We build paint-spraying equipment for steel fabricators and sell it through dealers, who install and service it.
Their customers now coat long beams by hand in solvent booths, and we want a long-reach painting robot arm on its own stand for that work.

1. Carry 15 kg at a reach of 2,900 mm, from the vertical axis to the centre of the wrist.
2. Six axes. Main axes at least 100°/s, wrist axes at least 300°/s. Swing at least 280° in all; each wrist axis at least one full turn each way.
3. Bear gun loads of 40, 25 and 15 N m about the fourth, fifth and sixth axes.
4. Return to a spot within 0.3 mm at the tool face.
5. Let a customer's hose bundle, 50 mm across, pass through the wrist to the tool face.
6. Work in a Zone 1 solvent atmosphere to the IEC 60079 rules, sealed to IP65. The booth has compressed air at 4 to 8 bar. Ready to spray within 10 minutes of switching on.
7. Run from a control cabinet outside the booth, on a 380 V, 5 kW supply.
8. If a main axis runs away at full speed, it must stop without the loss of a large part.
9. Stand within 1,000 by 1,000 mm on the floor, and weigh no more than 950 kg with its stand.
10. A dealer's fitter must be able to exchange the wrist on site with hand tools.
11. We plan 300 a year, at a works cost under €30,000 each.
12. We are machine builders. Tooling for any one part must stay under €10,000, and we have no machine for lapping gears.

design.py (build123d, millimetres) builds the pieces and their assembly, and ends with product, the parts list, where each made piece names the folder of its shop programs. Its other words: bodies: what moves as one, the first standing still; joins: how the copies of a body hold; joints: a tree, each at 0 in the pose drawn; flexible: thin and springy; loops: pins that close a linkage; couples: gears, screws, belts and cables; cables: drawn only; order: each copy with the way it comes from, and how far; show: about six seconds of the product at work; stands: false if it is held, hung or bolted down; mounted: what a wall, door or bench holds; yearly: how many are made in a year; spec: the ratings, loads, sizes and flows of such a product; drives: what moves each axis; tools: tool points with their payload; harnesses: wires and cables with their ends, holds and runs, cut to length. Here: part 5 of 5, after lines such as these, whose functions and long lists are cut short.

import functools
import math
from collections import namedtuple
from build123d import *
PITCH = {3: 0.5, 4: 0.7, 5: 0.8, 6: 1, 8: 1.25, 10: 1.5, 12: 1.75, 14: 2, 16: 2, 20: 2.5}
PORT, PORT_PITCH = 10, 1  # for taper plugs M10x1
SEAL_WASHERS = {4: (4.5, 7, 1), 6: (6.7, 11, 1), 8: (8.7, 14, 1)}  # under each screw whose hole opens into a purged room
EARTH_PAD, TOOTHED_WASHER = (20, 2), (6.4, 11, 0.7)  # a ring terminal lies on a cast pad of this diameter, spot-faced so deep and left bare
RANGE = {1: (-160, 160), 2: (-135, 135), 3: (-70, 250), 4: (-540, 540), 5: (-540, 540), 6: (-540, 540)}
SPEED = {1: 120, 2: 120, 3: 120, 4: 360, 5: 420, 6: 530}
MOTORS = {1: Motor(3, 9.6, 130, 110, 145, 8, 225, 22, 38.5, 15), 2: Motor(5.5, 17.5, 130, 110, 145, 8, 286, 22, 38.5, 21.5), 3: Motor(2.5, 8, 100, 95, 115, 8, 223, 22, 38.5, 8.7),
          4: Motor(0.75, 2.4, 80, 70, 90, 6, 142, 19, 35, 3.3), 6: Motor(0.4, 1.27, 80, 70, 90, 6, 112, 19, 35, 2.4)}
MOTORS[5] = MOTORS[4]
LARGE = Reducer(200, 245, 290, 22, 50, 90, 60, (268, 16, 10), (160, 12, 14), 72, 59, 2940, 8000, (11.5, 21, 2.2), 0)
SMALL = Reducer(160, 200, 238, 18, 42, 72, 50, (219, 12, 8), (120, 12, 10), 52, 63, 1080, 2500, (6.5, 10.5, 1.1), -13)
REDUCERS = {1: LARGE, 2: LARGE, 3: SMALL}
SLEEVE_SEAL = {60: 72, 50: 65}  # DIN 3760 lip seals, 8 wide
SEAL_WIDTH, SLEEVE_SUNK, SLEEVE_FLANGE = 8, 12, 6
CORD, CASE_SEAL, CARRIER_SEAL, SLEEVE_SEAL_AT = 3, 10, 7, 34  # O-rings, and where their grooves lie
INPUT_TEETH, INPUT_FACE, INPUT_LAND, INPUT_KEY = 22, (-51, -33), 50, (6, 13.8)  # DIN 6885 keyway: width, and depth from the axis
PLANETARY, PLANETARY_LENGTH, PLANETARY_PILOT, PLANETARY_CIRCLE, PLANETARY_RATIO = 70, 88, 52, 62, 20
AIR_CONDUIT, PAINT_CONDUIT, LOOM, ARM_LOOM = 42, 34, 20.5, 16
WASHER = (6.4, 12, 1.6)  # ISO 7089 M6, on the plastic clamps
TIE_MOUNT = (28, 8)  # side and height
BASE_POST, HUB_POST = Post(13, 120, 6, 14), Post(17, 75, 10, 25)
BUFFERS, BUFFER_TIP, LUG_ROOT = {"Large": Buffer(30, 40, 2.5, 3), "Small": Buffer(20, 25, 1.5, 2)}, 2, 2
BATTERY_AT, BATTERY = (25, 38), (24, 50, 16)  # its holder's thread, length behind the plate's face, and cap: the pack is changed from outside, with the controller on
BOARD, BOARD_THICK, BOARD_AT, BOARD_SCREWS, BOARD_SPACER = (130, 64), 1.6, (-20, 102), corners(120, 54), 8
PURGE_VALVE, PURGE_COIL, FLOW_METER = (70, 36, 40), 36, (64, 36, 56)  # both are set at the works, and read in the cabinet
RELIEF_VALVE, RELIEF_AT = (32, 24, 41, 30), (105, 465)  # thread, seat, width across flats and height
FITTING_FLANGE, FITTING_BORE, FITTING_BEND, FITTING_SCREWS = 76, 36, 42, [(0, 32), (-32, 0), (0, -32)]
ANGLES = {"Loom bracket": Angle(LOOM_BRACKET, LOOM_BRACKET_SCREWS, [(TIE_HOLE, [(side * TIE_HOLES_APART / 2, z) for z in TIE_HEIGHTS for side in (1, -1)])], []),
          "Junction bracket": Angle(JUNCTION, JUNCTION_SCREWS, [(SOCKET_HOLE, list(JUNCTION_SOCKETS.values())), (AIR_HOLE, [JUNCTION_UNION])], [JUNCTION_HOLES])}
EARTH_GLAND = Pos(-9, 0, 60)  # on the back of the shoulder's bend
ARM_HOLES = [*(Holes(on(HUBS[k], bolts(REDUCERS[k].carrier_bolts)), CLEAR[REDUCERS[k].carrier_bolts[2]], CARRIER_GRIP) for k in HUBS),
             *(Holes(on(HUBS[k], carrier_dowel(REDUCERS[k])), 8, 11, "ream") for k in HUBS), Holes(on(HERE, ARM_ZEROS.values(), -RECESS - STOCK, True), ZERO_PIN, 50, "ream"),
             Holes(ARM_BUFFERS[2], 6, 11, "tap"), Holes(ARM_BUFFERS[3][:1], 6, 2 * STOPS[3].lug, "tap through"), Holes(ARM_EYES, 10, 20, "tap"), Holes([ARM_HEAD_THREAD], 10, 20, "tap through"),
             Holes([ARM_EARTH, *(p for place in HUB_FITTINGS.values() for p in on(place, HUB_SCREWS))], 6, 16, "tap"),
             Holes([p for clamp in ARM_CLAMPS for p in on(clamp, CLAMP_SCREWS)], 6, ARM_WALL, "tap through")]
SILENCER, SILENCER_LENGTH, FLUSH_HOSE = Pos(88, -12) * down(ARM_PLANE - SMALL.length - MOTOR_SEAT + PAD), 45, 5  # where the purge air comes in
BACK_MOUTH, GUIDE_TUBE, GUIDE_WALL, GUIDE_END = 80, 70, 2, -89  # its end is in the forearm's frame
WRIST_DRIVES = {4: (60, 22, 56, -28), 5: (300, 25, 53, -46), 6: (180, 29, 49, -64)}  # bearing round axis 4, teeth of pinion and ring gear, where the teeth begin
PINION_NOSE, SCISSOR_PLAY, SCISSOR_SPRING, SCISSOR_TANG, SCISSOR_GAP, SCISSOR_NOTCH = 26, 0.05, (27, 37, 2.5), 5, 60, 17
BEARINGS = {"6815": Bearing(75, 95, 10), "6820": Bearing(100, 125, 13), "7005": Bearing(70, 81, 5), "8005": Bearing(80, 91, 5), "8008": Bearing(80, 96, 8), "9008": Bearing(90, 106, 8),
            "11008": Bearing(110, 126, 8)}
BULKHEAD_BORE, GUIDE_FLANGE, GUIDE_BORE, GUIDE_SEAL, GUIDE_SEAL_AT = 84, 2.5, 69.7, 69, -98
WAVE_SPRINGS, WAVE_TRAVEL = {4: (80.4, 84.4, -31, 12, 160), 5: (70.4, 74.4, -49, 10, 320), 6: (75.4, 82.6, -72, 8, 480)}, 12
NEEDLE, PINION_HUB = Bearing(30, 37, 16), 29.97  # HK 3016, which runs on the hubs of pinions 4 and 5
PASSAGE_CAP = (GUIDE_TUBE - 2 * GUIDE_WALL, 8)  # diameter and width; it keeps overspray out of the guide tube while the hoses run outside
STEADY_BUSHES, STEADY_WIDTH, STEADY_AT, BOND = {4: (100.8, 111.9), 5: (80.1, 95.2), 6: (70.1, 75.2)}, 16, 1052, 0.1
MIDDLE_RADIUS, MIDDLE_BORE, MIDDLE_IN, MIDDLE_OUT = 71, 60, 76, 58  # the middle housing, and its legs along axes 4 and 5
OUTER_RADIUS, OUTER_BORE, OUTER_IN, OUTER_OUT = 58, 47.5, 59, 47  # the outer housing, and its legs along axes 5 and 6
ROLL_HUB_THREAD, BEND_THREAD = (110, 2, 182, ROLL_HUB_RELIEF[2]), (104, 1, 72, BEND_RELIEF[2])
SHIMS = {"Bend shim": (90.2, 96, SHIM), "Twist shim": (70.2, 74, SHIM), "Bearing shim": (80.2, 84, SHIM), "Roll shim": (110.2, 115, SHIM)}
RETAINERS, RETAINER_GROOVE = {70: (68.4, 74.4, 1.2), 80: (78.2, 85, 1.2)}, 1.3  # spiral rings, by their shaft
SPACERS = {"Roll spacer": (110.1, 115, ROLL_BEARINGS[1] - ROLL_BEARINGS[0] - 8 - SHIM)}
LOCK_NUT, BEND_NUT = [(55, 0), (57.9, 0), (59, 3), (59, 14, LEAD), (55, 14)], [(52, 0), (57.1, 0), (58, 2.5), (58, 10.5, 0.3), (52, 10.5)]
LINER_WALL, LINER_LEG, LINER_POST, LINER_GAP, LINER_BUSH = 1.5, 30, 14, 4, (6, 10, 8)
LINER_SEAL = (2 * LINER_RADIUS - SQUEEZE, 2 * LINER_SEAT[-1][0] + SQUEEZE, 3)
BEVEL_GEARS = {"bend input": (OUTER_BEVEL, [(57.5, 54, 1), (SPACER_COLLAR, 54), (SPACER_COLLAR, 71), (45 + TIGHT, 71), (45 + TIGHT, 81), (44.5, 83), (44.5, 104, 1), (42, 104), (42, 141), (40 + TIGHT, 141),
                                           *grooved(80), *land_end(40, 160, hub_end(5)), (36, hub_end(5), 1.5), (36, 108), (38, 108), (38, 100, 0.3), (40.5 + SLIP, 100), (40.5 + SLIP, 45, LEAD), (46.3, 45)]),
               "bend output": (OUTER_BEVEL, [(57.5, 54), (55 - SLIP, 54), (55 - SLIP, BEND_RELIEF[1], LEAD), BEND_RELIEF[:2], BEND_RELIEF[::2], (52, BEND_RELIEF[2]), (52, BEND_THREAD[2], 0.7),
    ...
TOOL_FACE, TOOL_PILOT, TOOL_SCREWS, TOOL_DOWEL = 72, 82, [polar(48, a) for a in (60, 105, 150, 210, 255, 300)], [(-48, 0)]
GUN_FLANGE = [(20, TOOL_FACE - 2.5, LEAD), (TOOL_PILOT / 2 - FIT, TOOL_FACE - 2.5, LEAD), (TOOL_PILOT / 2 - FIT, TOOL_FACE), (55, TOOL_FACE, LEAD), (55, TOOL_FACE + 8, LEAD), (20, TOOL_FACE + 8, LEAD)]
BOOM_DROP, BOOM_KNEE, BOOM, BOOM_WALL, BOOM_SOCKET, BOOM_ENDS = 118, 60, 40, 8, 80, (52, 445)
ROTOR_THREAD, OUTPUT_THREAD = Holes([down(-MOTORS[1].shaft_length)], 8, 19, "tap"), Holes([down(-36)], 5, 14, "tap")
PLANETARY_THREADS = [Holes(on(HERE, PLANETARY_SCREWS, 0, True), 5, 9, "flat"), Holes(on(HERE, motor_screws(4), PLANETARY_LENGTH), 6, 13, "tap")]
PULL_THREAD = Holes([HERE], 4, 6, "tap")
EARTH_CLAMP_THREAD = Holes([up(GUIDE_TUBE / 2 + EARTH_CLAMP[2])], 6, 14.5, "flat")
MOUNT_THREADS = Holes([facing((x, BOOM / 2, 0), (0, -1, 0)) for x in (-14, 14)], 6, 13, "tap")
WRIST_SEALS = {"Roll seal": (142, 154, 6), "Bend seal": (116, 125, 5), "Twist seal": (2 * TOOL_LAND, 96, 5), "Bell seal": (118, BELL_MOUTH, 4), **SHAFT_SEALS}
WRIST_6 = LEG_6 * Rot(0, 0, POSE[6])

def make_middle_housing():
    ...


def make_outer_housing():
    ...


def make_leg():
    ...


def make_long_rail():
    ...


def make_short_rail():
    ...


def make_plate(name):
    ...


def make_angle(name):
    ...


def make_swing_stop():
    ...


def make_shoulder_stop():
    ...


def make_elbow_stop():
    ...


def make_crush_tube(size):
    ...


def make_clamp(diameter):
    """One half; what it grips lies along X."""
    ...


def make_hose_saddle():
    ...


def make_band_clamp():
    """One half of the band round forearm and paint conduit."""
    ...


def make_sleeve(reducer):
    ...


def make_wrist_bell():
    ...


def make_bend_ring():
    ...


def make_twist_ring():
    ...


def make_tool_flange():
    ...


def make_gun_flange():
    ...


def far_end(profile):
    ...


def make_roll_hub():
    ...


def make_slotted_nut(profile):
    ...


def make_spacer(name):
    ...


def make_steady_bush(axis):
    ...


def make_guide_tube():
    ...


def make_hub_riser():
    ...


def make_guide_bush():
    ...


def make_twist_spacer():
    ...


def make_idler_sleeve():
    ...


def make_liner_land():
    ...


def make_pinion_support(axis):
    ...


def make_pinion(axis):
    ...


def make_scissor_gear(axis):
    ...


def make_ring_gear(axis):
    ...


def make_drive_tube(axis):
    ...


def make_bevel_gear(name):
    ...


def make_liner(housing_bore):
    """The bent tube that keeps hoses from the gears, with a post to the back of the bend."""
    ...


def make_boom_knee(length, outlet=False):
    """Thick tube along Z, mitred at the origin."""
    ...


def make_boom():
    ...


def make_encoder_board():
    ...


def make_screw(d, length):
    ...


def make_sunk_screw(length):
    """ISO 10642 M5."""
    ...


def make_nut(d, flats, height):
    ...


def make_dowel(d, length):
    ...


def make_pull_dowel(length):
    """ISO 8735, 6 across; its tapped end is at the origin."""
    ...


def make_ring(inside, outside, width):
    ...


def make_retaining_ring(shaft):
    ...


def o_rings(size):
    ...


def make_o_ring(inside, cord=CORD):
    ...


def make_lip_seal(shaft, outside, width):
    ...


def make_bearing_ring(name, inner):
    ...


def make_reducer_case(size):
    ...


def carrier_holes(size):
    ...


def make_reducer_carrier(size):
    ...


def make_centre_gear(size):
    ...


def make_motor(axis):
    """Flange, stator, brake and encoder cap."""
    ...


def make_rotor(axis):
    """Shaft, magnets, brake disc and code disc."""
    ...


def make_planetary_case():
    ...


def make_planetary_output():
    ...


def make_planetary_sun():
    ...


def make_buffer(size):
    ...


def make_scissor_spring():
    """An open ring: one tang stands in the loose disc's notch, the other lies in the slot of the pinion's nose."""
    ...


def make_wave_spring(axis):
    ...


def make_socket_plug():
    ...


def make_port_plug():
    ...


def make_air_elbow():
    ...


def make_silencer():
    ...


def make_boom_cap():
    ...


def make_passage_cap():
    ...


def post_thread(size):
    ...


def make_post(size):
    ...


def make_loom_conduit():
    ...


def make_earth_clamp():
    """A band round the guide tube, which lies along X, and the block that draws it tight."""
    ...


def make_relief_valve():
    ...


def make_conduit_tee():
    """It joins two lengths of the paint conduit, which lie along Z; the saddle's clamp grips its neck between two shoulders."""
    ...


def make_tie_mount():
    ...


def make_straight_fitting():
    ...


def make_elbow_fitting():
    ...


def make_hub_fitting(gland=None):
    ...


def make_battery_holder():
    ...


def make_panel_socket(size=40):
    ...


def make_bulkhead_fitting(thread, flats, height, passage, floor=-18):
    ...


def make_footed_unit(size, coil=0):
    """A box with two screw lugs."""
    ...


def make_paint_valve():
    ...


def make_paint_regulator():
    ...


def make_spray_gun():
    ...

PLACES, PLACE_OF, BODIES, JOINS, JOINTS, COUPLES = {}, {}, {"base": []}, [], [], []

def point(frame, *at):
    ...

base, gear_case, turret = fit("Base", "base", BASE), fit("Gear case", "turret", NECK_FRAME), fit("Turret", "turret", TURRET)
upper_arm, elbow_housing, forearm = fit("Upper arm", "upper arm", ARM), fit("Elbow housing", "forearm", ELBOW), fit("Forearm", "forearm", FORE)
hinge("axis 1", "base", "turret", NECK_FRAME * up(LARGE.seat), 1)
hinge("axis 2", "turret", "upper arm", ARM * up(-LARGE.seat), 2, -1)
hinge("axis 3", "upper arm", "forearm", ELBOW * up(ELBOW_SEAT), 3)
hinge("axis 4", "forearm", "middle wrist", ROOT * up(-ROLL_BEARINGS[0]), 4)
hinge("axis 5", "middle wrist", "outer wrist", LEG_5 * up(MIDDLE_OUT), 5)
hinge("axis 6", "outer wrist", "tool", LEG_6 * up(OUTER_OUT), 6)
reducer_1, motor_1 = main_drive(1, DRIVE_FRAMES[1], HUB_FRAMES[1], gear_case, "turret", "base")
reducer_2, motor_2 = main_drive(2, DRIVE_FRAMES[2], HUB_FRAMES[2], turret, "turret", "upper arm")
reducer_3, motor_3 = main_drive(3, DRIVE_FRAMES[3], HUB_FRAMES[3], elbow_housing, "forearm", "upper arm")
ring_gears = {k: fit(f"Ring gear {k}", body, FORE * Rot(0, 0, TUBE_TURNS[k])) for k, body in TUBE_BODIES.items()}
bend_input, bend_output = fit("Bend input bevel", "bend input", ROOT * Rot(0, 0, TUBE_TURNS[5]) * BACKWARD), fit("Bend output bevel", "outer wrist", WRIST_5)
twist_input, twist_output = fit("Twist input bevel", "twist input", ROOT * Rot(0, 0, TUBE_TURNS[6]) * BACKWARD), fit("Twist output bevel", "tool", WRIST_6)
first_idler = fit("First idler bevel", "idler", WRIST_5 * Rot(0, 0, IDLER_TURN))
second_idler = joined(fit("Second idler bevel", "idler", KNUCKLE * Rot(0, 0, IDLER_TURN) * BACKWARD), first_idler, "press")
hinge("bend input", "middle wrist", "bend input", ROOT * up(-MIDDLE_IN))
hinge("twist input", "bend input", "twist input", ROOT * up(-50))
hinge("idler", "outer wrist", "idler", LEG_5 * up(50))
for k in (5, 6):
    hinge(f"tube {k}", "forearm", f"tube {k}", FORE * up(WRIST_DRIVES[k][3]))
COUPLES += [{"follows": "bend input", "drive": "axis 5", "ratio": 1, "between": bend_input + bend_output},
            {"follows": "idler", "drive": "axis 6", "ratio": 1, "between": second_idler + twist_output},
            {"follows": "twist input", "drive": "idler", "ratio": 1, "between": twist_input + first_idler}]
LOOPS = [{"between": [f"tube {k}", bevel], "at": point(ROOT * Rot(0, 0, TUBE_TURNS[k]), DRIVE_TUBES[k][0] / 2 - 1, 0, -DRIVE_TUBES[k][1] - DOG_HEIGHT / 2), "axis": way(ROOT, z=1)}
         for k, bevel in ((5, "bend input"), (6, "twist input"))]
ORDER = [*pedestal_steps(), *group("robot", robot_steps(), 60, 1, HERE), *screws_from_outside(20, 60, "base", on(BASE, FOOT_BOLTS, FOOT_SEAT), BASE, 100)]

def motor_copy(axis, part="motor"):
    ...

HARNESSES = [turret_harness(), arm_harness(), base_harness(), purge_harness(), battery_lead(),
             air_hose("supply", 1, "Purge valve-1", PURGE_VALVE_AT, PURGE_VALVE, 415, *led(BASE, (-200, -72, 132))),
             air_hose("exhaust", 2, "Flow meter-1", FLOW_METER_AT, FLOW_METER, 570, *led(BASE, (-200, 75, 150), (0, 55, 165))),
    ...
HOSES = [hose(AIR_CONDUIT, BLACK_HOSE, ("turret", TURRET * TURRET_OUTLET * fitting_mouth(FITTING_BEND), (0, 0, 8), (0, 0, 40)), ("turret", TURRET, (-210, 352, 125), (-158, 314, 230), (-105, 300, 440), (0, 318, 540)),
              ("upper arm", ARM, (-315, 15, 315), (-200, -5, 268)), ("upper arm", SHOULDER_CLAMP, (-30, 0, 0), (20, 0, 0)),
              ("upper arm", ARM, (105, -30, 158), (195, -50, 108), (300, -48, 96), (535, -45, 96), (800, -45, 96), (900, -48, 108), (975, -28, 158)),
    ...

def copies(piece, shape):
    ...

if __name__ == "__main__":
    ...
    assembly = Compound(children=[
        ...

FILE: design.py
        *copies("Large sleeve", make_sleeve(LARGE)),  # Large sleeve
        *copies("Large case O ring", make_o_ring(o_rings(LARGE)["case"])),  # Large case O ring
        *copies("Large face O ring", make_o_ring(o_rings(LARGE)["face"])),  # Large face O ring
        *copies("Lip seal 50", make_lip_seal(50, SLEEVE_SEAL[50], SEAL_WIDTH)),  # Lip seal 50
        *copies("Motor 1", make_motor(1)),  # Motor 1
        *copies("Rotor 1", make_rotor(1)),  # Rotor 1
        *copies("End washer 30", make_plate("end washer 30")),  # End washer 30
        *copies("Sealing washer M8", make_ring(*SEAL_WASHERS[8])),  # Sealing washer M8
        *copies("Motor 2", make_motor(2)),  # Motor 2
        *copies("Rotor 2", make_rotor(2)),  # Rotor 2
        *copies("Small reducer carrier", make_reducer_carrier(SMALL)),  # Small reducer carrier
        *copies("Small centre gear", make_centre_gear(SMALL)),  # Small centre gear
        *copies("Small reducer case", make_reducer_case(SMALL)),  # Small reducer case
        *copies("Small sleeve O ring", make_o_ring(o_rings(SMALL)["sleeve"])),  # Small sleeve O ring
        *copies("Small sleeve", make_sleeve(SMALL)),  # Small sleeve
        *copies("Small case O ring", make_o_ring(o_rings(SMALL)["case"])),  # Small case O ring
        *copies("Small face O ring", make_o_ring(o_rings(SMALL)["face"])),  # Small face O ring
        *copies("Motor 3", make_motor(3)),  # Motor 3
        *copies("Rotor 3", make_rotor(3)),  # Rotor 3
        *copies("Ring gear 4", make_ring_gear(4)),  # Ring gear 4
        *copies("Ring gear 5", make_ring_gear(5)),  # Ring gear 5
        *copies("Ring gear 6", make_ring_gear(6)),  # Ring gear 6
        *copies("Bend input bevel", make_bevel_gear("bend input")),  # Bend input bevel
        *copies("Bend output bevel", make_bevel_gear("bend output")),  # Bend output bevel
        *copies("Twist input bevel", make_bevel_gear("twist input")),  # Twist input bevel
        *copies("Twist output bevel", make_bevel_gear("twist output")),  # Twist output bevel
        *copies("First idler bevel", make_bevel_gear("first idler")),  # First idler bevel
        *copies("Second idler bevel", make_bevel_gear("second idler")),  # Second idler bevel
        *copies("Floor plate", make_plate("floor plate")),  # Floor plate
        *copies("Leg", make_leg()),  # Leg
        *copies("Pedestal top", make_plate("pedestal top")),  # Pedestal top
        *copies("Long rail", make_long_rail()),  # Long rail
        *copies("Short rail", make_short_rail()),  # Short rail
        *copies("Swing stop", make_swing_stop()),  # Swing stop
        *copies("Large buffer", make_buffer(BUFFERS["Large"])),  # Large buffer
        *copies("Small buffer", make_buffer(BUFFERS["Small"])),  # Small buffer
        *copies("Large crush tube", make_crush_tube(BUFFERS["Large"])),  # Large crush tube
        *copies("Small crush tube", make_crush_tube(BUFFERS["Small"])),  # Small crush tube
        *copies("Port plug", make_port_plug()),  # Port plug
        *copies("Grease plug", make_socket_plug()),  # Grease plug
        *copies("Loom bracket", make_angle("Loom bracket")),  # Loom bracket
        *copies("Junction bracket", make_angle("Junction bracket")),  # Junction bracket
        *copies("Encoder socket", make_panel_socket(23)),  # Encoder socket
        *copies("Hose union", make_bulkhead_fitting(16, 20, 18, 3)),  # Hose union
        *copies("Loom clamp", make_clamp(LOOM)),  # Loom clamp
        *copies("Washer M6", make_ring(*WASHER)),  # Washer M6
        *copies("Toothed washer", make_ring(*TOOTHED_WASHER)),  # Toothed washer
        *copies("Shoulder stop", make_shoulder_stop()),  # Shoulder stop
        *copies("Elbow fitting", make_elbow_fitting()),  # Elbow fitting
        *copies("Rating plate", make_plate("rating plate")),  # Rating plate
        *copies("Pinion 4", make_pinion(4)),  # Pinion 4
        *copies("Planetary output", make_planetary_output()),  # Planetary output
        *copies("Planetary sun", make_planetary_sun()),  # Planetary sun
        *copies("Wrist motor", make_motor(4)),  # Wrist motor
        *copies("Wrist rotor", make_rotor(4)),  # Wrist rotor
        *copies("Planetary case", make_planetary_case()),  # Planetary case
        *copies("Pinion support 4", make_pinion_support(4)),  # Pinion support 4
        *copies("Needle bearing", make_ring(*NEEDLE)),  # Needle bearing
        *copies("End washer 32", make_plate("end washer 32")),  # End washer 32
        *copies("Scissor gear 4", make_scissor_gear(4)),  # Scissor gear 4
        *copies("Scissor gear 5", make_scissor_gear(5)),  # Scissor gear 5
        *copies("Scissor gear 6", make_scissor_gear(6)),  # Scissor gear 6
        *copies("Scissor spring", make_scissor_spring()),  # Scissor spring
        *copies("Wave spring 4", make_wave_spring(4)),  # Wave spring 4
        *copies("Wave spring 5", make_wave_spring(5)),  # Wave spring 5
        *copies("Wave spring 6", make_wave_spring(6)),  # Wave spring 6
        *copies("Pinion 5", make_pinion(5)),  # Pinion 5
        *copies("Pinion support 5", make_pinion_support(5)),  # Pinion support 5
        *copies("Pinion 6", make_pinion(6)),  # Pinion 6
        *copies("Twist motor", make_motor(6)),  # Twist motor
        *copies("Twist rotor", make_rotor(6)),  # Twist rotor
        *copies("Guide bush", make_guide_bush()),  # Guide bush
        *copies("Purge seal", make_o_ring(GUIDE_SEAL)),  # Purge seal
        *copies("Shaft seal 70", make_lip_seal(*WRIST_SEALS["Shaft seal 70"])),  # Shaft seal 70
        *copies("Shaft seal 80", make_lip_seal(*WRIST_SEALS["Shaft seal 80"])),  # Shaft seal 80
        *copies("Hub seal", make_lip_seal(*WRIST_SEALS["Hub seal"])),  # Hub seal
        *copies("Bell seal", make_lip_seal(*WRIST_SEALS["Bell seal"])),  # Bell seal
        *copies("Bearing 6815 inner", make_bearing_ring("6815", True)),  # Bearing 6815 inner
        *copies("Bearing 6815 outer", make_bearing_ring("6815", False)),  # Bearing 6815 outer
        *copies("Passage cap", make_passage_cap()),  # Passage cap
        *copies("Guide tube", make_guide_tube()),  # Guide tube
        *copies("Back cover", make_plate("back cover")),  # Back cover
        *copies("Back gasket", make_plate("back gasket")),  # Back gasket
        *copies("Bearing 7005 inner", make_bearing_ring("7005", True)),  # Bearing 7005 inner
        *copies("Bearing 7005 outer", make_bearing_ring("7005", False)),  # Bearing 7005 outer
        *copies("Bearing 8005 inner", make_bearing_ring("8005", True)),  # Bearing 8005 inner
        *copies("Bearing 8005 outer", make_bearing_ring("8005", False)),  # Bearing 8005 outer
        *copies("Bearing 6820 inner", make_bearing_ring("6820", True)),  # Bearing 6820 inner
        *copies("Bearing 6820 outer", make_bearing_ring("6820", False)),  # Bearing 6820 outer
        *copies("Elbow stop", make_elbow_stop()),  # Elbow stop
        *copies("Straight fitting", make_straight_fitting()),  # Straight fitting
        *copies("Drive tube 4", make_drive_tube(4)),  # Drive tube 4
        *copies("Drive tube 5", make_drive_tube(5)),  # Drive tube 5
        *copies("Drive tube 6", make_drive_tube(6)),  # Drive tube 6
        *copies("Steady bush 4", make_steady_bush(4)),  # Steady bush 4
        *copies("Steady bush 5", make_steady_bush(5)),  # Steady bush 5
        *copies("Steady bush 6", make_steady_bush(6)),  # Steady bush 6
        *copies("Wrist bell", make_wrist_bell()),  # Wrist bell
        *copies("Roll hub", make_roll_hub()),  # Roll hub
        *copies("Bend clamp ring", make_bend_ring()),  # Bend clamp ring
        *copies("Twist clamp ring", make_twist_ring()),  # Twist clamp ring
        *copies("Middle housing", make_middle_housing()),  # Middle housing
        *copies("Outer housing", make_outer_housing()),  # Outer housing
        *copies("Bearing 11008 inner", make_bearing_ring("11008", True)),  # Bearing 11008 inner
        *copies("Bearing 11008 outer", make_bearing_ring("11008", False)),  # Bearing 11008 outer
        *copies("Outer liner", make_liner(OUTER_BORE)),  # Outer liner
        *copies("Liner land", make_liner_land()),  # Liner land
        *copies("Bearing 8008 inner", make_bearing_ring("8008", True)),  # Bearing 8008 inner
        *copies("Bearing 8008 outer", make_bearing_ring("8008", False)),  # Bearing 8008 outer
        *copies("Bearing 9008 inner", make_bearing_ring("9008", True)),  # Bearing 9008 inner
        *copies("Bearing 9008 outer", make_bearing_ring("9008", False)),  # Bearing 9008 outer
        *copies("Bend shim", make_ring(*SHIMS["Bend shim"])),  # Bend shim
        *copies("Twist shim", make_ring(*SHIMS["Twist shim"])),  # Twist shim
        *copies("Roll spacer", make_spacer("Roll spacer")),  # Roll spacer
        *copies("Roll shim", make_ring(*SHIMS["Roll shim"])),  # Roll shim
        *copies("Twist spacer", make_twist_spacer()),  # Twist spacer
        *copies("Idler sleeve", make_idler_sleeve()),  # Idler sleeve
        *copies("Bearing shim", make_ring(*SHIMS["Bearing shim"])),  # Bearing shim
        *copies("Retaining ring 70", make_retaining_ring(70)),  # Retaining ring 70
        *copies("Retaining ring 80", make_retaining_ring(80)),  # Retaining ring 80
        *copies("Twist seal", make_lip_seal(*WRIST_SEALS["Twist seal"])),  # Twist seal
        *copies("Tool flange", make_tool_flange()),  # Tool flange
        *copies("Roll seal", make_lip_seal(*WRIST_SEALS["Roll seal"])),  # Roll seal
        *copies("Middle liner", make_liner(MIDDLE_BORE)),  # Middle liner
        *copies("Liner seal", make_ring(*LINER_SEAL)),  # Liner seal
        *copies("Liner bush", make_ring(*LINER_BUSH)),  # Liner bush
        *copies("Bend seal", make_lip_seal(*WRIST_SEALS["Bend seal"])),  # Bend seal
        *copies("Lock nut", make_slotted_nut(LOCK_NUT)),  # Lock nut
        *copies("Bend nut", make_slotted_nut(BEND_NUT)),  # Bend nut
        *copies("Gun flange", make_gun_flange()),  # Gun flange
        *copies("Hose tab", make_plate("hose tab")),  # Hose tab
        *copies("Boom stub", make_boom_knee(BOOM_DROP - far_end(GUN_FLANGE))),  # Boom stub
        *copies("Boom socket", make_boom_knee(BOOM_SOCKET, outlet=True)),  # Boom socket
        *copies("Boom", make_boom()),  # Boom
        *copies("Paint valve", make_paint_valve()),  # Paint valve
        *copies("Paint regulator", make_paint_regulator()),  # Paint regulator
        *copies("Spray gun", make_spray_gun()),  # Spray gun
        *copies("Boom cap", make_boom_cap()),  # Boom cap
        *copies("Hose gland", make_bulkhead_fitting(32, 44, 34, 6)),  # Hose gland
        *copies("Hose gland nut", make_nut(32, 41, 7)),  # Hose gland nut
        *copies("Shoulder bend", make_hub_fitting(EARTH_GLAND)),  # Shoulder bend
        *copies("Elbow bend", make_hub_fitting()),  # Elbow bend
        *copies("Loom conduit", make_loom_conduit()),  # Loom conduit
        *copies("Hub riser", make_hub_riser()),  # Hub riser
        *copies("Loom grommet", make_plate("loom grommet")),  # Loom grommet
        *copies("Hub post", make_post(HUB_POST)),  # Hub post
        *copies("Post", make_post(BASE_POST)),  # Post
        *copies("Earth clamp", make_earth_clamp()),  # Earth clamp
        *copies("Relief valve", make_relief_valve()),  # Relief valve
        *copies("Panel nut M32", make_nut(RELIEF_VALVE[0], 36, 6)),  # Panel nut M32
        *copies("Silencer", make_silencer()),  # Silencer
        *copies("Tie mount", make_tie_mount()),  # Tie mount
        *copies("Air conduit clamp", make_clamp(AIR_CONDUIT)),  # Air conduit clamp
        *copies("Paint conduit clamp", make_clamp(PAINT_CONDUIT)),  # Paint conduit clamp
        *copies("Hose saddle", make_hose_saddle()),  # Hose saddle
        *copies("Band clamp", make_band_clamp()),  # Band clamp
        *copies("Air elbow", make_air_elbow()),  # Air elbow
        *copies("Conduit tee", make_conduit_tee()),  # Conduit tee
        *copies("Bottom plate", make_plate("bottom plate")),  # Bottom plate
        *copies("Tray", make_plate("tray")),  # Tray
        *copies("Board spacer", make_ring(3.2, 6, BOARD_SPACER)),  # Board spacer
        *copies("Encoder board", make_encoder_board()),  # Encoder board
        *copies("Purge valve", make_footed_unit(PURGE_VALVE, PURGE_COIL)),  # Purge valve
        *copies("Flow meter", make_footed_unit(FLOW_METER)),  # Flow meter
        *copies("Encoder battery", make_battery_holder()),  # Encoder battery
        *copies("Panel nut M24", make_nut(BATTERY[0], 30, 5)),  # Panel nut M24
        *copies("Bottom gasket", make_plate("bottom gasket")),  # Bottom gasket
        *copies("Connector plate", make_plate("connector plate")),  # Connector plate
        *copies("Power socket", make_panel_socket()),  # Power socket
        *copies("Signal socket", make_panel_socket()),  # Signal socket
        *copies("Sealing washer M4", make_ring(*SEAL_WASHERS[4])),  # Sealing washer M4
        *copies("Air fitting", make_bulkhead_fitting(16, 20, 18, 6)),  # Air fitting
        *copies("Purge socket", make_bulkhead_fitting(16, 19, 16, 12, floor=6)),  # Purge socket
        *copies("Panel nut M16", make_nut(16, 20, 5)),  # Panel nut M16
        *copies("Sealing washer M6", make_ring(*SEAL_WASHERS[6])),  # Sealing washer M6
        *copies("Connector gasket", make_plate("connector gasket")),  # Connector gasket
        *copies("Top gasket", make_plate("top gasket")),  # Top gasket
        *copies("Top cover", make_plate("top cover")),  # Top cover
        *copies("Side gasket", make_plate("side gasket")),  # Side gasket
        *copies("Side cover", make_plate("side cover")),  # Side cover
        *copies("Elbow gasket", make_plate("elbow gasket")),  # Elbow gasket
        *copies("Elbow cover", make_plate("elbow cover")),  # Elbow cover
        *copies("Blanking gasket", make_plate("blanking gasket")),  # Blanking gasket
        *copies("Blanking plate", make_plate("blanking plate")),  # Blanking plate
        *copies("Pull dowel 6x16", make_pull_dowel(16)),  # Pull dowel 6x16
        *copies("Pull dowel 6x20", make_pull_dowel(20)),  # Pull dowel 6x20

        *copies("Dowel 6x16", make_dowel(6, 16)),  # Dowel 6x16
        *copies("Dowel 8x18", make_dowel(8, 18)),  # Dowel 8x18
        *copies("Dowel 12x50", make_dowel(12, 50)),  # Dowel 12x50
        *copies("Dowel 20x40", make_dowel(20, 40)),  # Dowel 20x40
        *copies("Nut M6", make_nut(6, 10, 5.2)),  # Nut M6
        *copies("Screw M3x14", make_screw(3, 14)),  # Screw M3x14
        *copies("Screw M4x10", make_screw(4, 10)),  # Screw M4x10
        *copies("Screw M4x12", make_screw(4, 12)),  # Screw M4x12
        *copies("Screw M4x16", make_screw(4, 16)),  # Screw M4x16
        *copies("Screw M4x20", make_screw(4, 20)),  # Screw M4x20
        *copies("Screw M4x25", make_screw(4, 25)),  # Screw M4x25
        *copies("Screw M5x16", make_screw(5, 16)),  # Screw M5x16
        *copies("Screw M5x20", make_screw(5, 20)),  # Screw M5x20
        *copies("Screw M5x25", make_screw(5, 25)),  # Screw M5x25
        *copies("Screw M5x35", make_screw(5, 35)),  # Screw M5x35
        *copies("Screw M5x50", make_screw(5, 50)),  # Screw M5x50
        *copies("Screw M6x12", make_screw(6, 12)),  # Screw M6x12
        *copies("Screw M6x16", make_screw(6, 16)),  # Screw M6x16
        *copies("Screw M6x20", make_screw(6, 20)),  # Screw M6x20
        *copies("Screw M6x40", make_screw(6, 40)),  # Screw M6x40
        *copies("Screw M6x45", make_screw(6, 45)),  # Screw M6x45
        *copies("Screw M6x50", make_screw(6, 50)),  # Screw M6x50
        *copies("Screw M6x60", make_screw(6, 60)),  # Screw M6x60
        *copies("Screw M6x70", make_screw(6, 70)),  # Screw M6x70
        *copies("Screw M8x20", make_screw(8, 20)),  # Screw M8x20
        *copies("Screw M8x25", make_screw(8, 25)),  # Screw M8x25
        *copies("Screw M8x40", make_screw(8, 40)),  # Screw M8x40
        *copies("Screw M10x35", make_screw(10, 35)),  # Screw M10x35
        *copies("Screw M10x45", make_screw(10, 45)),  # Screw M10x45
        *copies("Screw M12x35", make_screw(12, 35)),  # Screw M12x35
        *copies("Screw M12x45", make_screw(12, 45)),  # Screw M12x45
        *copies("Screw M12x50", make_screw(12, 50)),  # Screw M12x50
        *copies("Screw M14x45", make_screw(14, 45)),  # Screw M14x45
        *copies("Screw M20x60", make_screw(20, 60)),  # Screw M20x60
        *copies("Sunk screw M5x12", make_sunk_screw(12)),  # Sunk screw M5x12
        *copies("Sunk screw M5x18", make_sunk_screw(18)),  # Sunk screw M5x18
    ])

GREEN, BLACK, GREY = "#4fae3d paint", "#17181a paint", "#a5a4a0 paint"  # the green is RAL 6018
IRON, CAST_ALLOY, ALLOY, SHEET, STEEL, GEAR_STEEL = "ductile iron", "aluminium A356", "aluminium 6061-T6", "aluminium 5052-H32", "mild steel S235", "alloy steel 42CrMo4"


def made(material, finish, *names, **more):
    return {name: {"folder": name.lower().replace(" ", "_"), "material": material, "finish": finish, **more} for name in names}


def bought(what, finish, grams, material="steel", threads=()):
    return {"bought": what, "finish": finish, "material": material, "grams": grams, **({"threads": list(threads)} if threads else {})}


def tapped(*tables):
    return [{"male": False, "d": h.d, "pitch": PITCH[h.d], "from": point(p), "to": point(p, 0, 0, -h.depth)} for h in tables for p in h.places]


def thread(d, pitch, z0, z1, male=True):
    return [{"male": male, "d": d, "pitch": pitch, "from": [0, 0, z0], "to": [0, 0, z1]}]


def servo(axis, motor, rotor):
    size = MOTORS[axis]
    what = f"AC servo motor 400 V {size.kw} kW, {size.torque} N m, 5,000 rpm at most, frame {size.frame}, with 24 V spring brake and absolute encoder"
    return {motor: bought(what, "black paint", round(750 * size.kg), "aluminium"), rotor: bought(what, "steel", round(250 * size.kg), threads=tapped(ROTOR_THREAD) if axis in REDUCERS else ())}


def cycloidal(kind, size):
    what = f"hollow cycloidal reducer {size.flange} mm, {size.ratio}:1, {size.rated} N m, with centre gear and main bearings for a tilting moment of {size.tilt} N m"
    return {f"{kind} reducer case": bought(what, GREEN, 1000 * size.kg[0]), f"{kind} reducer carrier": bought(what, "steel", 1000 * size.kg[1], threads=tapped(*carrier_holes(size))),
            f"{kind} centre gear": bought(what, "steel", 1000 * size.kg[2]),
            **{f"{kind} {where} O ring": {"bought": f"ORING {inside:g}x{CORD}"} for where, inside in o_rings(size).items()}}


def bearing_rings(name, size):
    what = f"{'sealed ball bearing ' + name if name.startswith('68') else 'thin-section crossed roller bearing'}, {size.bore} x {size.outside} x {size.width}"
    grams = round(0.0025 * (size.outside ** 2 - size.bore ** 2) * size.width)
    return {f"Bearing {name} {side}": bought(what, "steel", grams) for side in ("inner", "outer")}


PLANETARY_NAME = f"precision planetary gearbox {PLANETARY} mm, {PLANETARY_RATIO}:1, 55 N m, backlash 3 arcmin at most"
EFFICIENCY = 0.85


def axis_drive(axis):
    size = MOTORS[axis]
    ratio = REDUCERS[axis].ratio * REDUCERS[axis].teeth / INPUT_TEETH if axis in REDUCERS else PLANETARY_RATIO * WRIST_DRIVES[axis][2] / WRIST_DRIVES[axis][1]
    rated = int(size.torque * ratio * EFFICIENCY)
    return {"joint": f"axis {axis}", "by": [motor_copy(axis), motor_copy(axis, "rotor")], "rated": rated, "peak": int(rated * (2.5 if axis in REDUCERS else 1.8)), "speed": SPEED[axis], "brake": True,
            **({"with": f"axis {axis - 1}"} if axis > 4 else {})}  # motor 6 turns with axis 4 as well


PASSES = [(-45, 0, 0, 0, 0, -45, 1), (45, 0, 0, 0, 0, 45, 1.4), (45, 6, 26, 0, 45, 45, 0.6), (-45, 6, 26, 0, 45, -45, 1.4), (0, 22, 80, 70, 110, 0, 1.2), (120, 22, 80, 70, 110, 0, 1.4), (0, 0, 0, 0, 0, 0, 1.5)]

product = {
    "name": "Long-reach six-axis painting robot",
    "yearly": 300,
    "pieces": {
        **made(STEEL, GREY, "Floor plate", "Leg", "Long rail", "Short rail", "Pedestal top"),
        **made(IRON, GREEN, "Base", "Gear case", "Turret", "Upper arm"),
        **made(CAST_ALLOY, GREEN, "Elbow housing", "Forearm"),
        **made(CAST_ALLOY, BLACK, "Middle housing", "Outer housing"),
        **made(SHEET, GREEN, "Connector plate", "Side cover", "Top cover", "Elbow cover", "Blanking plate"),
        **made(SHEET, BLACK, "Back cover"),
        **made(STEEL, "zinc steel", "Bottom plate", "Tray", *ANGLES, "End washer 30", "End washer 32"),
        **made(STEEL, "blackened steel", "Large crush tube", "Small crush tube"),
        **made("rubber NBR", "black rubber", "Bottom gasket", "Connector gasket", "Side gasket", "Top gasket", "Elbow gasket", "Blanking gasket", "Back gasket", "Loom grommet"),
        **made(GEAR_STEEL, GREEN, "Swing stop"),
        **made("steel C45", GREEN, "Shoulder stop", "Elbow stop"),
        **made("steel C45", "steel", "Large sleeve", "Small sleeve", *SPACERS, "Twist spacer", "Idler sleeve"),
        **made("steel C45", "blackened steel", "Pinion support 4", "Pinion support 5"),
        **made("steel C45", "chrome", "Roll hub", threads=thread(*ROLL_HUB_THREAD)),
        **made("steel C45", "chrome", "Bend nut", threads=thread(*BEND_THREAD[:2], 0, far_end(BEND_NUT), False)),
        **made("steel C45", "chrome", "Liner land"),
        **made("steel C45", "chrome", "Lock nut", threads=thread(*ROLL_HUB_THREAD[:2], 0, far_end(LOCK_NUT), False)),
        **made("structural steel S355", "steel", "Drive tube 4", "Drive tube 5", "Drive tube 6"),
        **made("case-hardening steel 16MnCr5", "steel", *(f"Pinion {k}" for k in WRIST_DRIVES)),
        **made(GEAR_STEEL, "steel", "Input gear", *(f"{kind} gear {k}" for kind in ("Ring", "Scissor") for k in WRIST_DRIVES), *(f"{name.capitalize()} bevel" for name in BEVEL_GEARS if name != "bend output")),
        **made(GEAR_STEEL, "steel", "Bend output bevel", threads=thread(*BEND_THREAD)),
        **made("phenolic laminate", "brown plastic", *(f"Steady bush {k}" for k in STEADY_BUSHES)),
        **made(ALLOY, "aluminium", "Guide tube", "Guide bush"),
        **made(ALLOY, GREEN, "Wrist bell"),
        **made(ALLOY, BLACK, "Bend clamp ring", "Twist clamp ring", "Gun flange", "Boom stub", "Boom socket", "Boom", "Hose tab", "Hub riser"),
        **made("stainless steel 304", "stainless steel", "Tool flange", "Rating plate"),
        **made("PA12", "black plastic", "Middle liner", "Outer liner"),
        **made("acetal (POM)", "black plastic", "Loom clamp", "Air conduit clamp", "Paint conduit clamp", "Hose saddle", "Band clamp"),
        **made("FR4", "green plastic", "Encoder board"),
        **servo(1, "Motor 1", "Rotor 1"), **servo(2, "Motor 2", "Rotor 2"), **servo(3, "Motor 3", "Rotor 3"),
        **servo(4, "Wrist motor", "Wrist rotor"), **servo(6, "Twist motor", "Twist rotor"),
        **cycloidal("Large", LARGE), **cycloidal("Small", SMALL),
        "Planetary case": bought(PLANETARY_NAME, "aluminium", 1200, threads=tapped(*PLANETARY_THREADS)),
        "Planetary output": bought(PLANETARY_NAME, "steel", 550, threads=tapped(OUTPUT_THREAD)),
        "Planetary sun": bought(PLANETARY_NAME, "steel", 150),
        **{piece: entry for name, size in BEARINGS.items() for piece, entry in bearing_rings(name, size).items()},
        **{f"Lip seal {d}": bought(f"lip seal DIN 3760 {d} x {outside} x {SEAL_WIDTH}, with a short lip for 2 bar", "brown rubber", 20, "rubber FKM") for d, outside in SLEEVE_SEAL.items()},
        **{name: bought("lip seal with PTFE lip {} x {} x {}, turned to order".format(*size), "black rubber", 15, "rubber FKM") for name, size in WRIST_SEALS.items()},
        "Needle bearing": bought("drawn cup needle bearing HK 3016, {} x {} x {}".format(*NEEDLE), "steel", 31),
        "Passage cap": bought("sealing end cap {} x {}".format(*PASSAGE_CAP), "black rubber", 30, "rubber NBR"),
        **{f"Sealing washer M{d}": bought("bonded sealing washer {} x {} x {}".format(*size), "zinc steel", {4: 0.15, 6: 0.4, 8: 0.7}[d]) for d, size in SEAL_WASHERS.items()},
        **{f"{kind} buffer": bought(f"polyurethane end plug for tube {size.d} x {size.wall}", "black rubber", {"Large": 3.4, "Small": 1.2}[kind], "TPU")
           for kind, size in BUFFERS.items()},
        **{f"Wave spring {k}": bought(f"crest-to-crest wave spring of 17-7PH, {inside} x {outside}, {height + WAVE_TRAVEL} high when free, {newtons} N at {height}", "steel", {4: 24, 5: 23, 6: 39}[k])
           for k, (inside, outside, _, height, newtons) in WAVE_SPRINGS.items()},
        **{f"Retaining ring {d}": {**bought("spiral retaining ring of two turns for a shaft of {}, {} x {} x {}".format(d, *size), "steel", {70: 6, 80: 8}[d], "spring steel"), "flexible": True}
           for d, size in RETAINERS.items()},
        **{f"Pull dowel 6x{length}": bought(f"hardened dowel with pulling thread M4, ISO 8735 6 m6 x {length}", "steel", grams, threads=tapped(PULL_THREAD)) for length, grams in ((16, 2.8), (20, 3.7))},
        "Purge seal": {"bought": f"ORING {GUIDE_SEAL}x{CORD}"},
        "Scissor spring": bought("hardened C-spring for a scissor gear, {} x {} x {}, 300 N when spread by 2.2 as fitted".format(*SCISSOR_SPRING), "blackened steel", 10),
        **{name: bought("laminated peelable shim {} x {} x {}, in layers of 0.025, supplied 0.2 thicker".format(*size), "stainless steel", round(0.006 * (size[1] ** 2 - size[0] ** 2)), "stainless steel")
           for name, size in SHIMS.items()},
        "Liner seal": bought("sealing ring with a PTFE running face {} x {} x {}, turned to order".format(*LINER_SEAL), "black rubber", 2, "rubber FKM"),
        "Liner bush": bought("rubber bush {} x {} x {}".format(*LINER_BUSH), "black rubber", 0.5, "rubber NBR"),
        "Toothed washer": bought("serrated lock washer DIN 6798 A 6.4", "zinc steel", 0.3),
        "Grease plug": bought("hexagon socket taper plug DIN 906 M10x1", "blackened steel", 4, threads=thread(PORT, PORT_PITCH, -0.5, -8.5)),
        "Port plug": bought("hexagon taper plug M10x1", "brass", 15, "brass", thread(PORT, PORT_PITCH, 0.5, -8)),
        **{name: bought(f"steel hexagon post {size.flats} x {size.length}, with a stud M{size.stud} and tapped M6", "blackened steel", grams,
                        threads=thread(size.stud, PITCH[size.stud], 0, -size.stud_length) + tapped(post_thread(size))) for name, size, grams in (("Post", BASE_POST, 135), ("Hub post", HUB_POST, 158))},
        "Shoulder bend": bought("die-cast flanged conduit bend NW36, with seals and a gland for one earth lead", "black paint", 290, "aluminium"),
        "Elbow bend": bought("die-cast flanged conduit bend NW36, with seals", "black paint", 285, "aluminium"),
        "Earth clamp": {**bought(f"earthing band clamp that opens, for tube {GUIDE_TUBE}, with a terminal M6", "stainless steel", 50, "stainless steel", tapped(EARTH_CLAMP_THREAD)), "flexible": True},
        "Relief valve": bought("relief valve for purged enclosures, with spark arrestor, M{}x1.5, seat {}, opens at 0.8 bar".format(*RELIEF_VALVE), "aluminium", 90, "aluminium", thread(RELIEF_VALVE[0], 1.5, 0, -16)),
        "Panel nut M32": bought("lock nut M32x1.5", "nickel", 16, "brass", thread(RELIEF_VALVE[0], 1.5, 0, 6, False)),
        "Loom conduit": bought(f"gas-tight antistatic rubber conduit {FITTING_BORE} x {AIR_CONDUIT} with a smooth liner, cut to length", "black rubber", 420, "rubber NBR"),
        "Conduit tee": bought("conduit branch NW29 with an outlet for 10 mm hose", "black plastic", 25, "PA6"),
        "Tie mount": bought(f"epoxy-bonded cable tie mount {TIE_MOUNT[0]} x {TIE_MOUNT[0]}, heat-stabilised", "white plastic", 2.5, "PA6"),
        "Straight fitting": bought("flanged conduit fitting NW36, straight, with seals", "black plastic", 70, "PA6"),
        "Elbow fitting": bought("flanged conduit fitting NW36, 90 degrees, with seals", "black plastic", 110, "PA6"),
        "Power socket": bought("sealed flanged round socket, 37 poles, 500 V 16 A", "black paint", 160, "aluminium"),
        "Signal socket": bought("sealed flanged round socket, 19 poles, 60 V 5 A", "black paint", 140, "aluminium"),
        "Encoder socket": bought("flanged round socket M23, 28 poles, 60 V 5 A", "black paint", 145, "aluminium"),
        "Hose union": bought(f"push-in bulkhead union M16x1 for {FLUSH_HOSE} mm hose", "nickel", 45, "brass", thread(16, 1, 0, -18)),
        "Air fitting": bought("sealed push-in bulkhead fitting M16x1 for 10 mm hose", "nickel", 40, "brass", thread(16, 1, 0, -18)),
        "Purge socket": bought("sealed M12 panel socket, 4 poles, M16x1, for intrinsically safe circuits", "nickel", 35, "brass", thread(16, 1, 0, -18)),
        "Panel nut M16": bought("lock nut M16x1", "nickel", 7, "brass", thread(16, 1, 0, 5, False)),
        "Panel nut M24": bought("lock nut M24x1.5", "nickel", 14, "brass", thread(BATTERY[0], 1.5, 0, 5, False)),
        "Air elbow": bought("push-in swivel elbow M10x1 for 10 mm hose", "nickel", 25, "brass", thread(PORT, PORT_PITCH, 2, -7)),
        "Boom cap": bought(f"push-on end cap for tube {BOOM}", "black rubber", 10, "rubber EPDM"),
        "Hose gland": bought("conduit end NW29 with unions for five hoses and an earth lead, M32x1.5", "black plastic", 35, "PA6", thread(32, 1.5, 0, -18)),
        "Hose gland nut": bought("lock nut M32x1.5", "black plastic", 6, "PA6", thread(32, 1.5, 0, 7, False)),
        "Purge valve": bought("purge valve with an intrinsically safe pilot (Ex ia, 0.5 W), a throttle for 200 l/min, two outlets and a pressure regulator in its bypass", "aluminium", 420, "aluminium"),
        "Silencer": bought(f"push-in silencer for {FLUSH_HOSE} mm hose, in an epoxy-bonded holder", "white plastic", 8, "PA6"),
        "Flow meter": bought("purge flow meter 24 V with relief valve and pressure switch, intrinsically safe", "aluminium", 350, "aluminium"),
        "Encoder battery": bought("intrinsically safe (Ex ia) encoder battery, a primary cell 3.6 V 2.6 Ah potted with a 62 mA fuse and 100 ohm, in a sealed panel holder M24x1.5 with screw cap",
                                  "black paint", 60, "aluminium", thread(BATTERY[0], 1.5, 0, -16)),
        "Board spacer": bought(f"spacer 3.2 x 6 x {BOARD_SPACER}", "white plastic", 0.2, "PA6"),
        "Paint valve": bought("air-piloted paint and flush valve block with tube mount", "#2a2b2d paint", 650, "stainless steel", tapped(MOUNT_THREADS)),
        "Paint regulator": bought("air-piloted paint pressure regulator with tube mount", "#2a2b2d paint", 900, "stainless steel", tapped(MOUNT_THREADS)),
        "Spray gun": bought("automatic air-assisted spray gun with tube mount", "#2a2b2d paint", 800, "stainless steel", tapped(MOUNT_THREADS)),
        "Washer M6": {"bought": "ISO7089 M6"},
        "Nut M6": {"bought": "ISO4032 M6"},
        **{name: {"bought": f"{standard} {name.split()[-1]}"} for name in PLACES
           for start, standard in (("Screw", "ISO4762"), ("Sunk screw", "ISO10642"), ("Dowel", "ISO2338")) if name.startswith(start)},
    },
    "bodies": BODIES,
    "joins": JOINS,
    "joints": JOINTS,  # the ranges are the controller's; the hard stops of axes 1 to 3 lie 1 to 1.5 degrees beyond
    "couples": COUPLES,
    "loops": LOOPS,
    "drives": [axis_drive(axis) for axis in RANGE],
    "tools": [{"on": "Tool flange-1", "at": point(WRIST_6, 0, 0, TOOL_FACE), "payload_kg": 15}],
    "harnesses": HARNESSES,
    "cables": HOSES,
    "order": ORDER,
    "show": [{"move": {f"axis {axis}": angle for axis, angle in zip(RANGE, angles)}, "seconds": seconds} for *angles, seconds in PASSES],
    "stands": False,
    "mounted": [f"Floor plate-{k}" for k in range(1, 5)],
    "spec": {"grams": 849000, "volts": 380, "watts": 5000, "ip": 65},
}
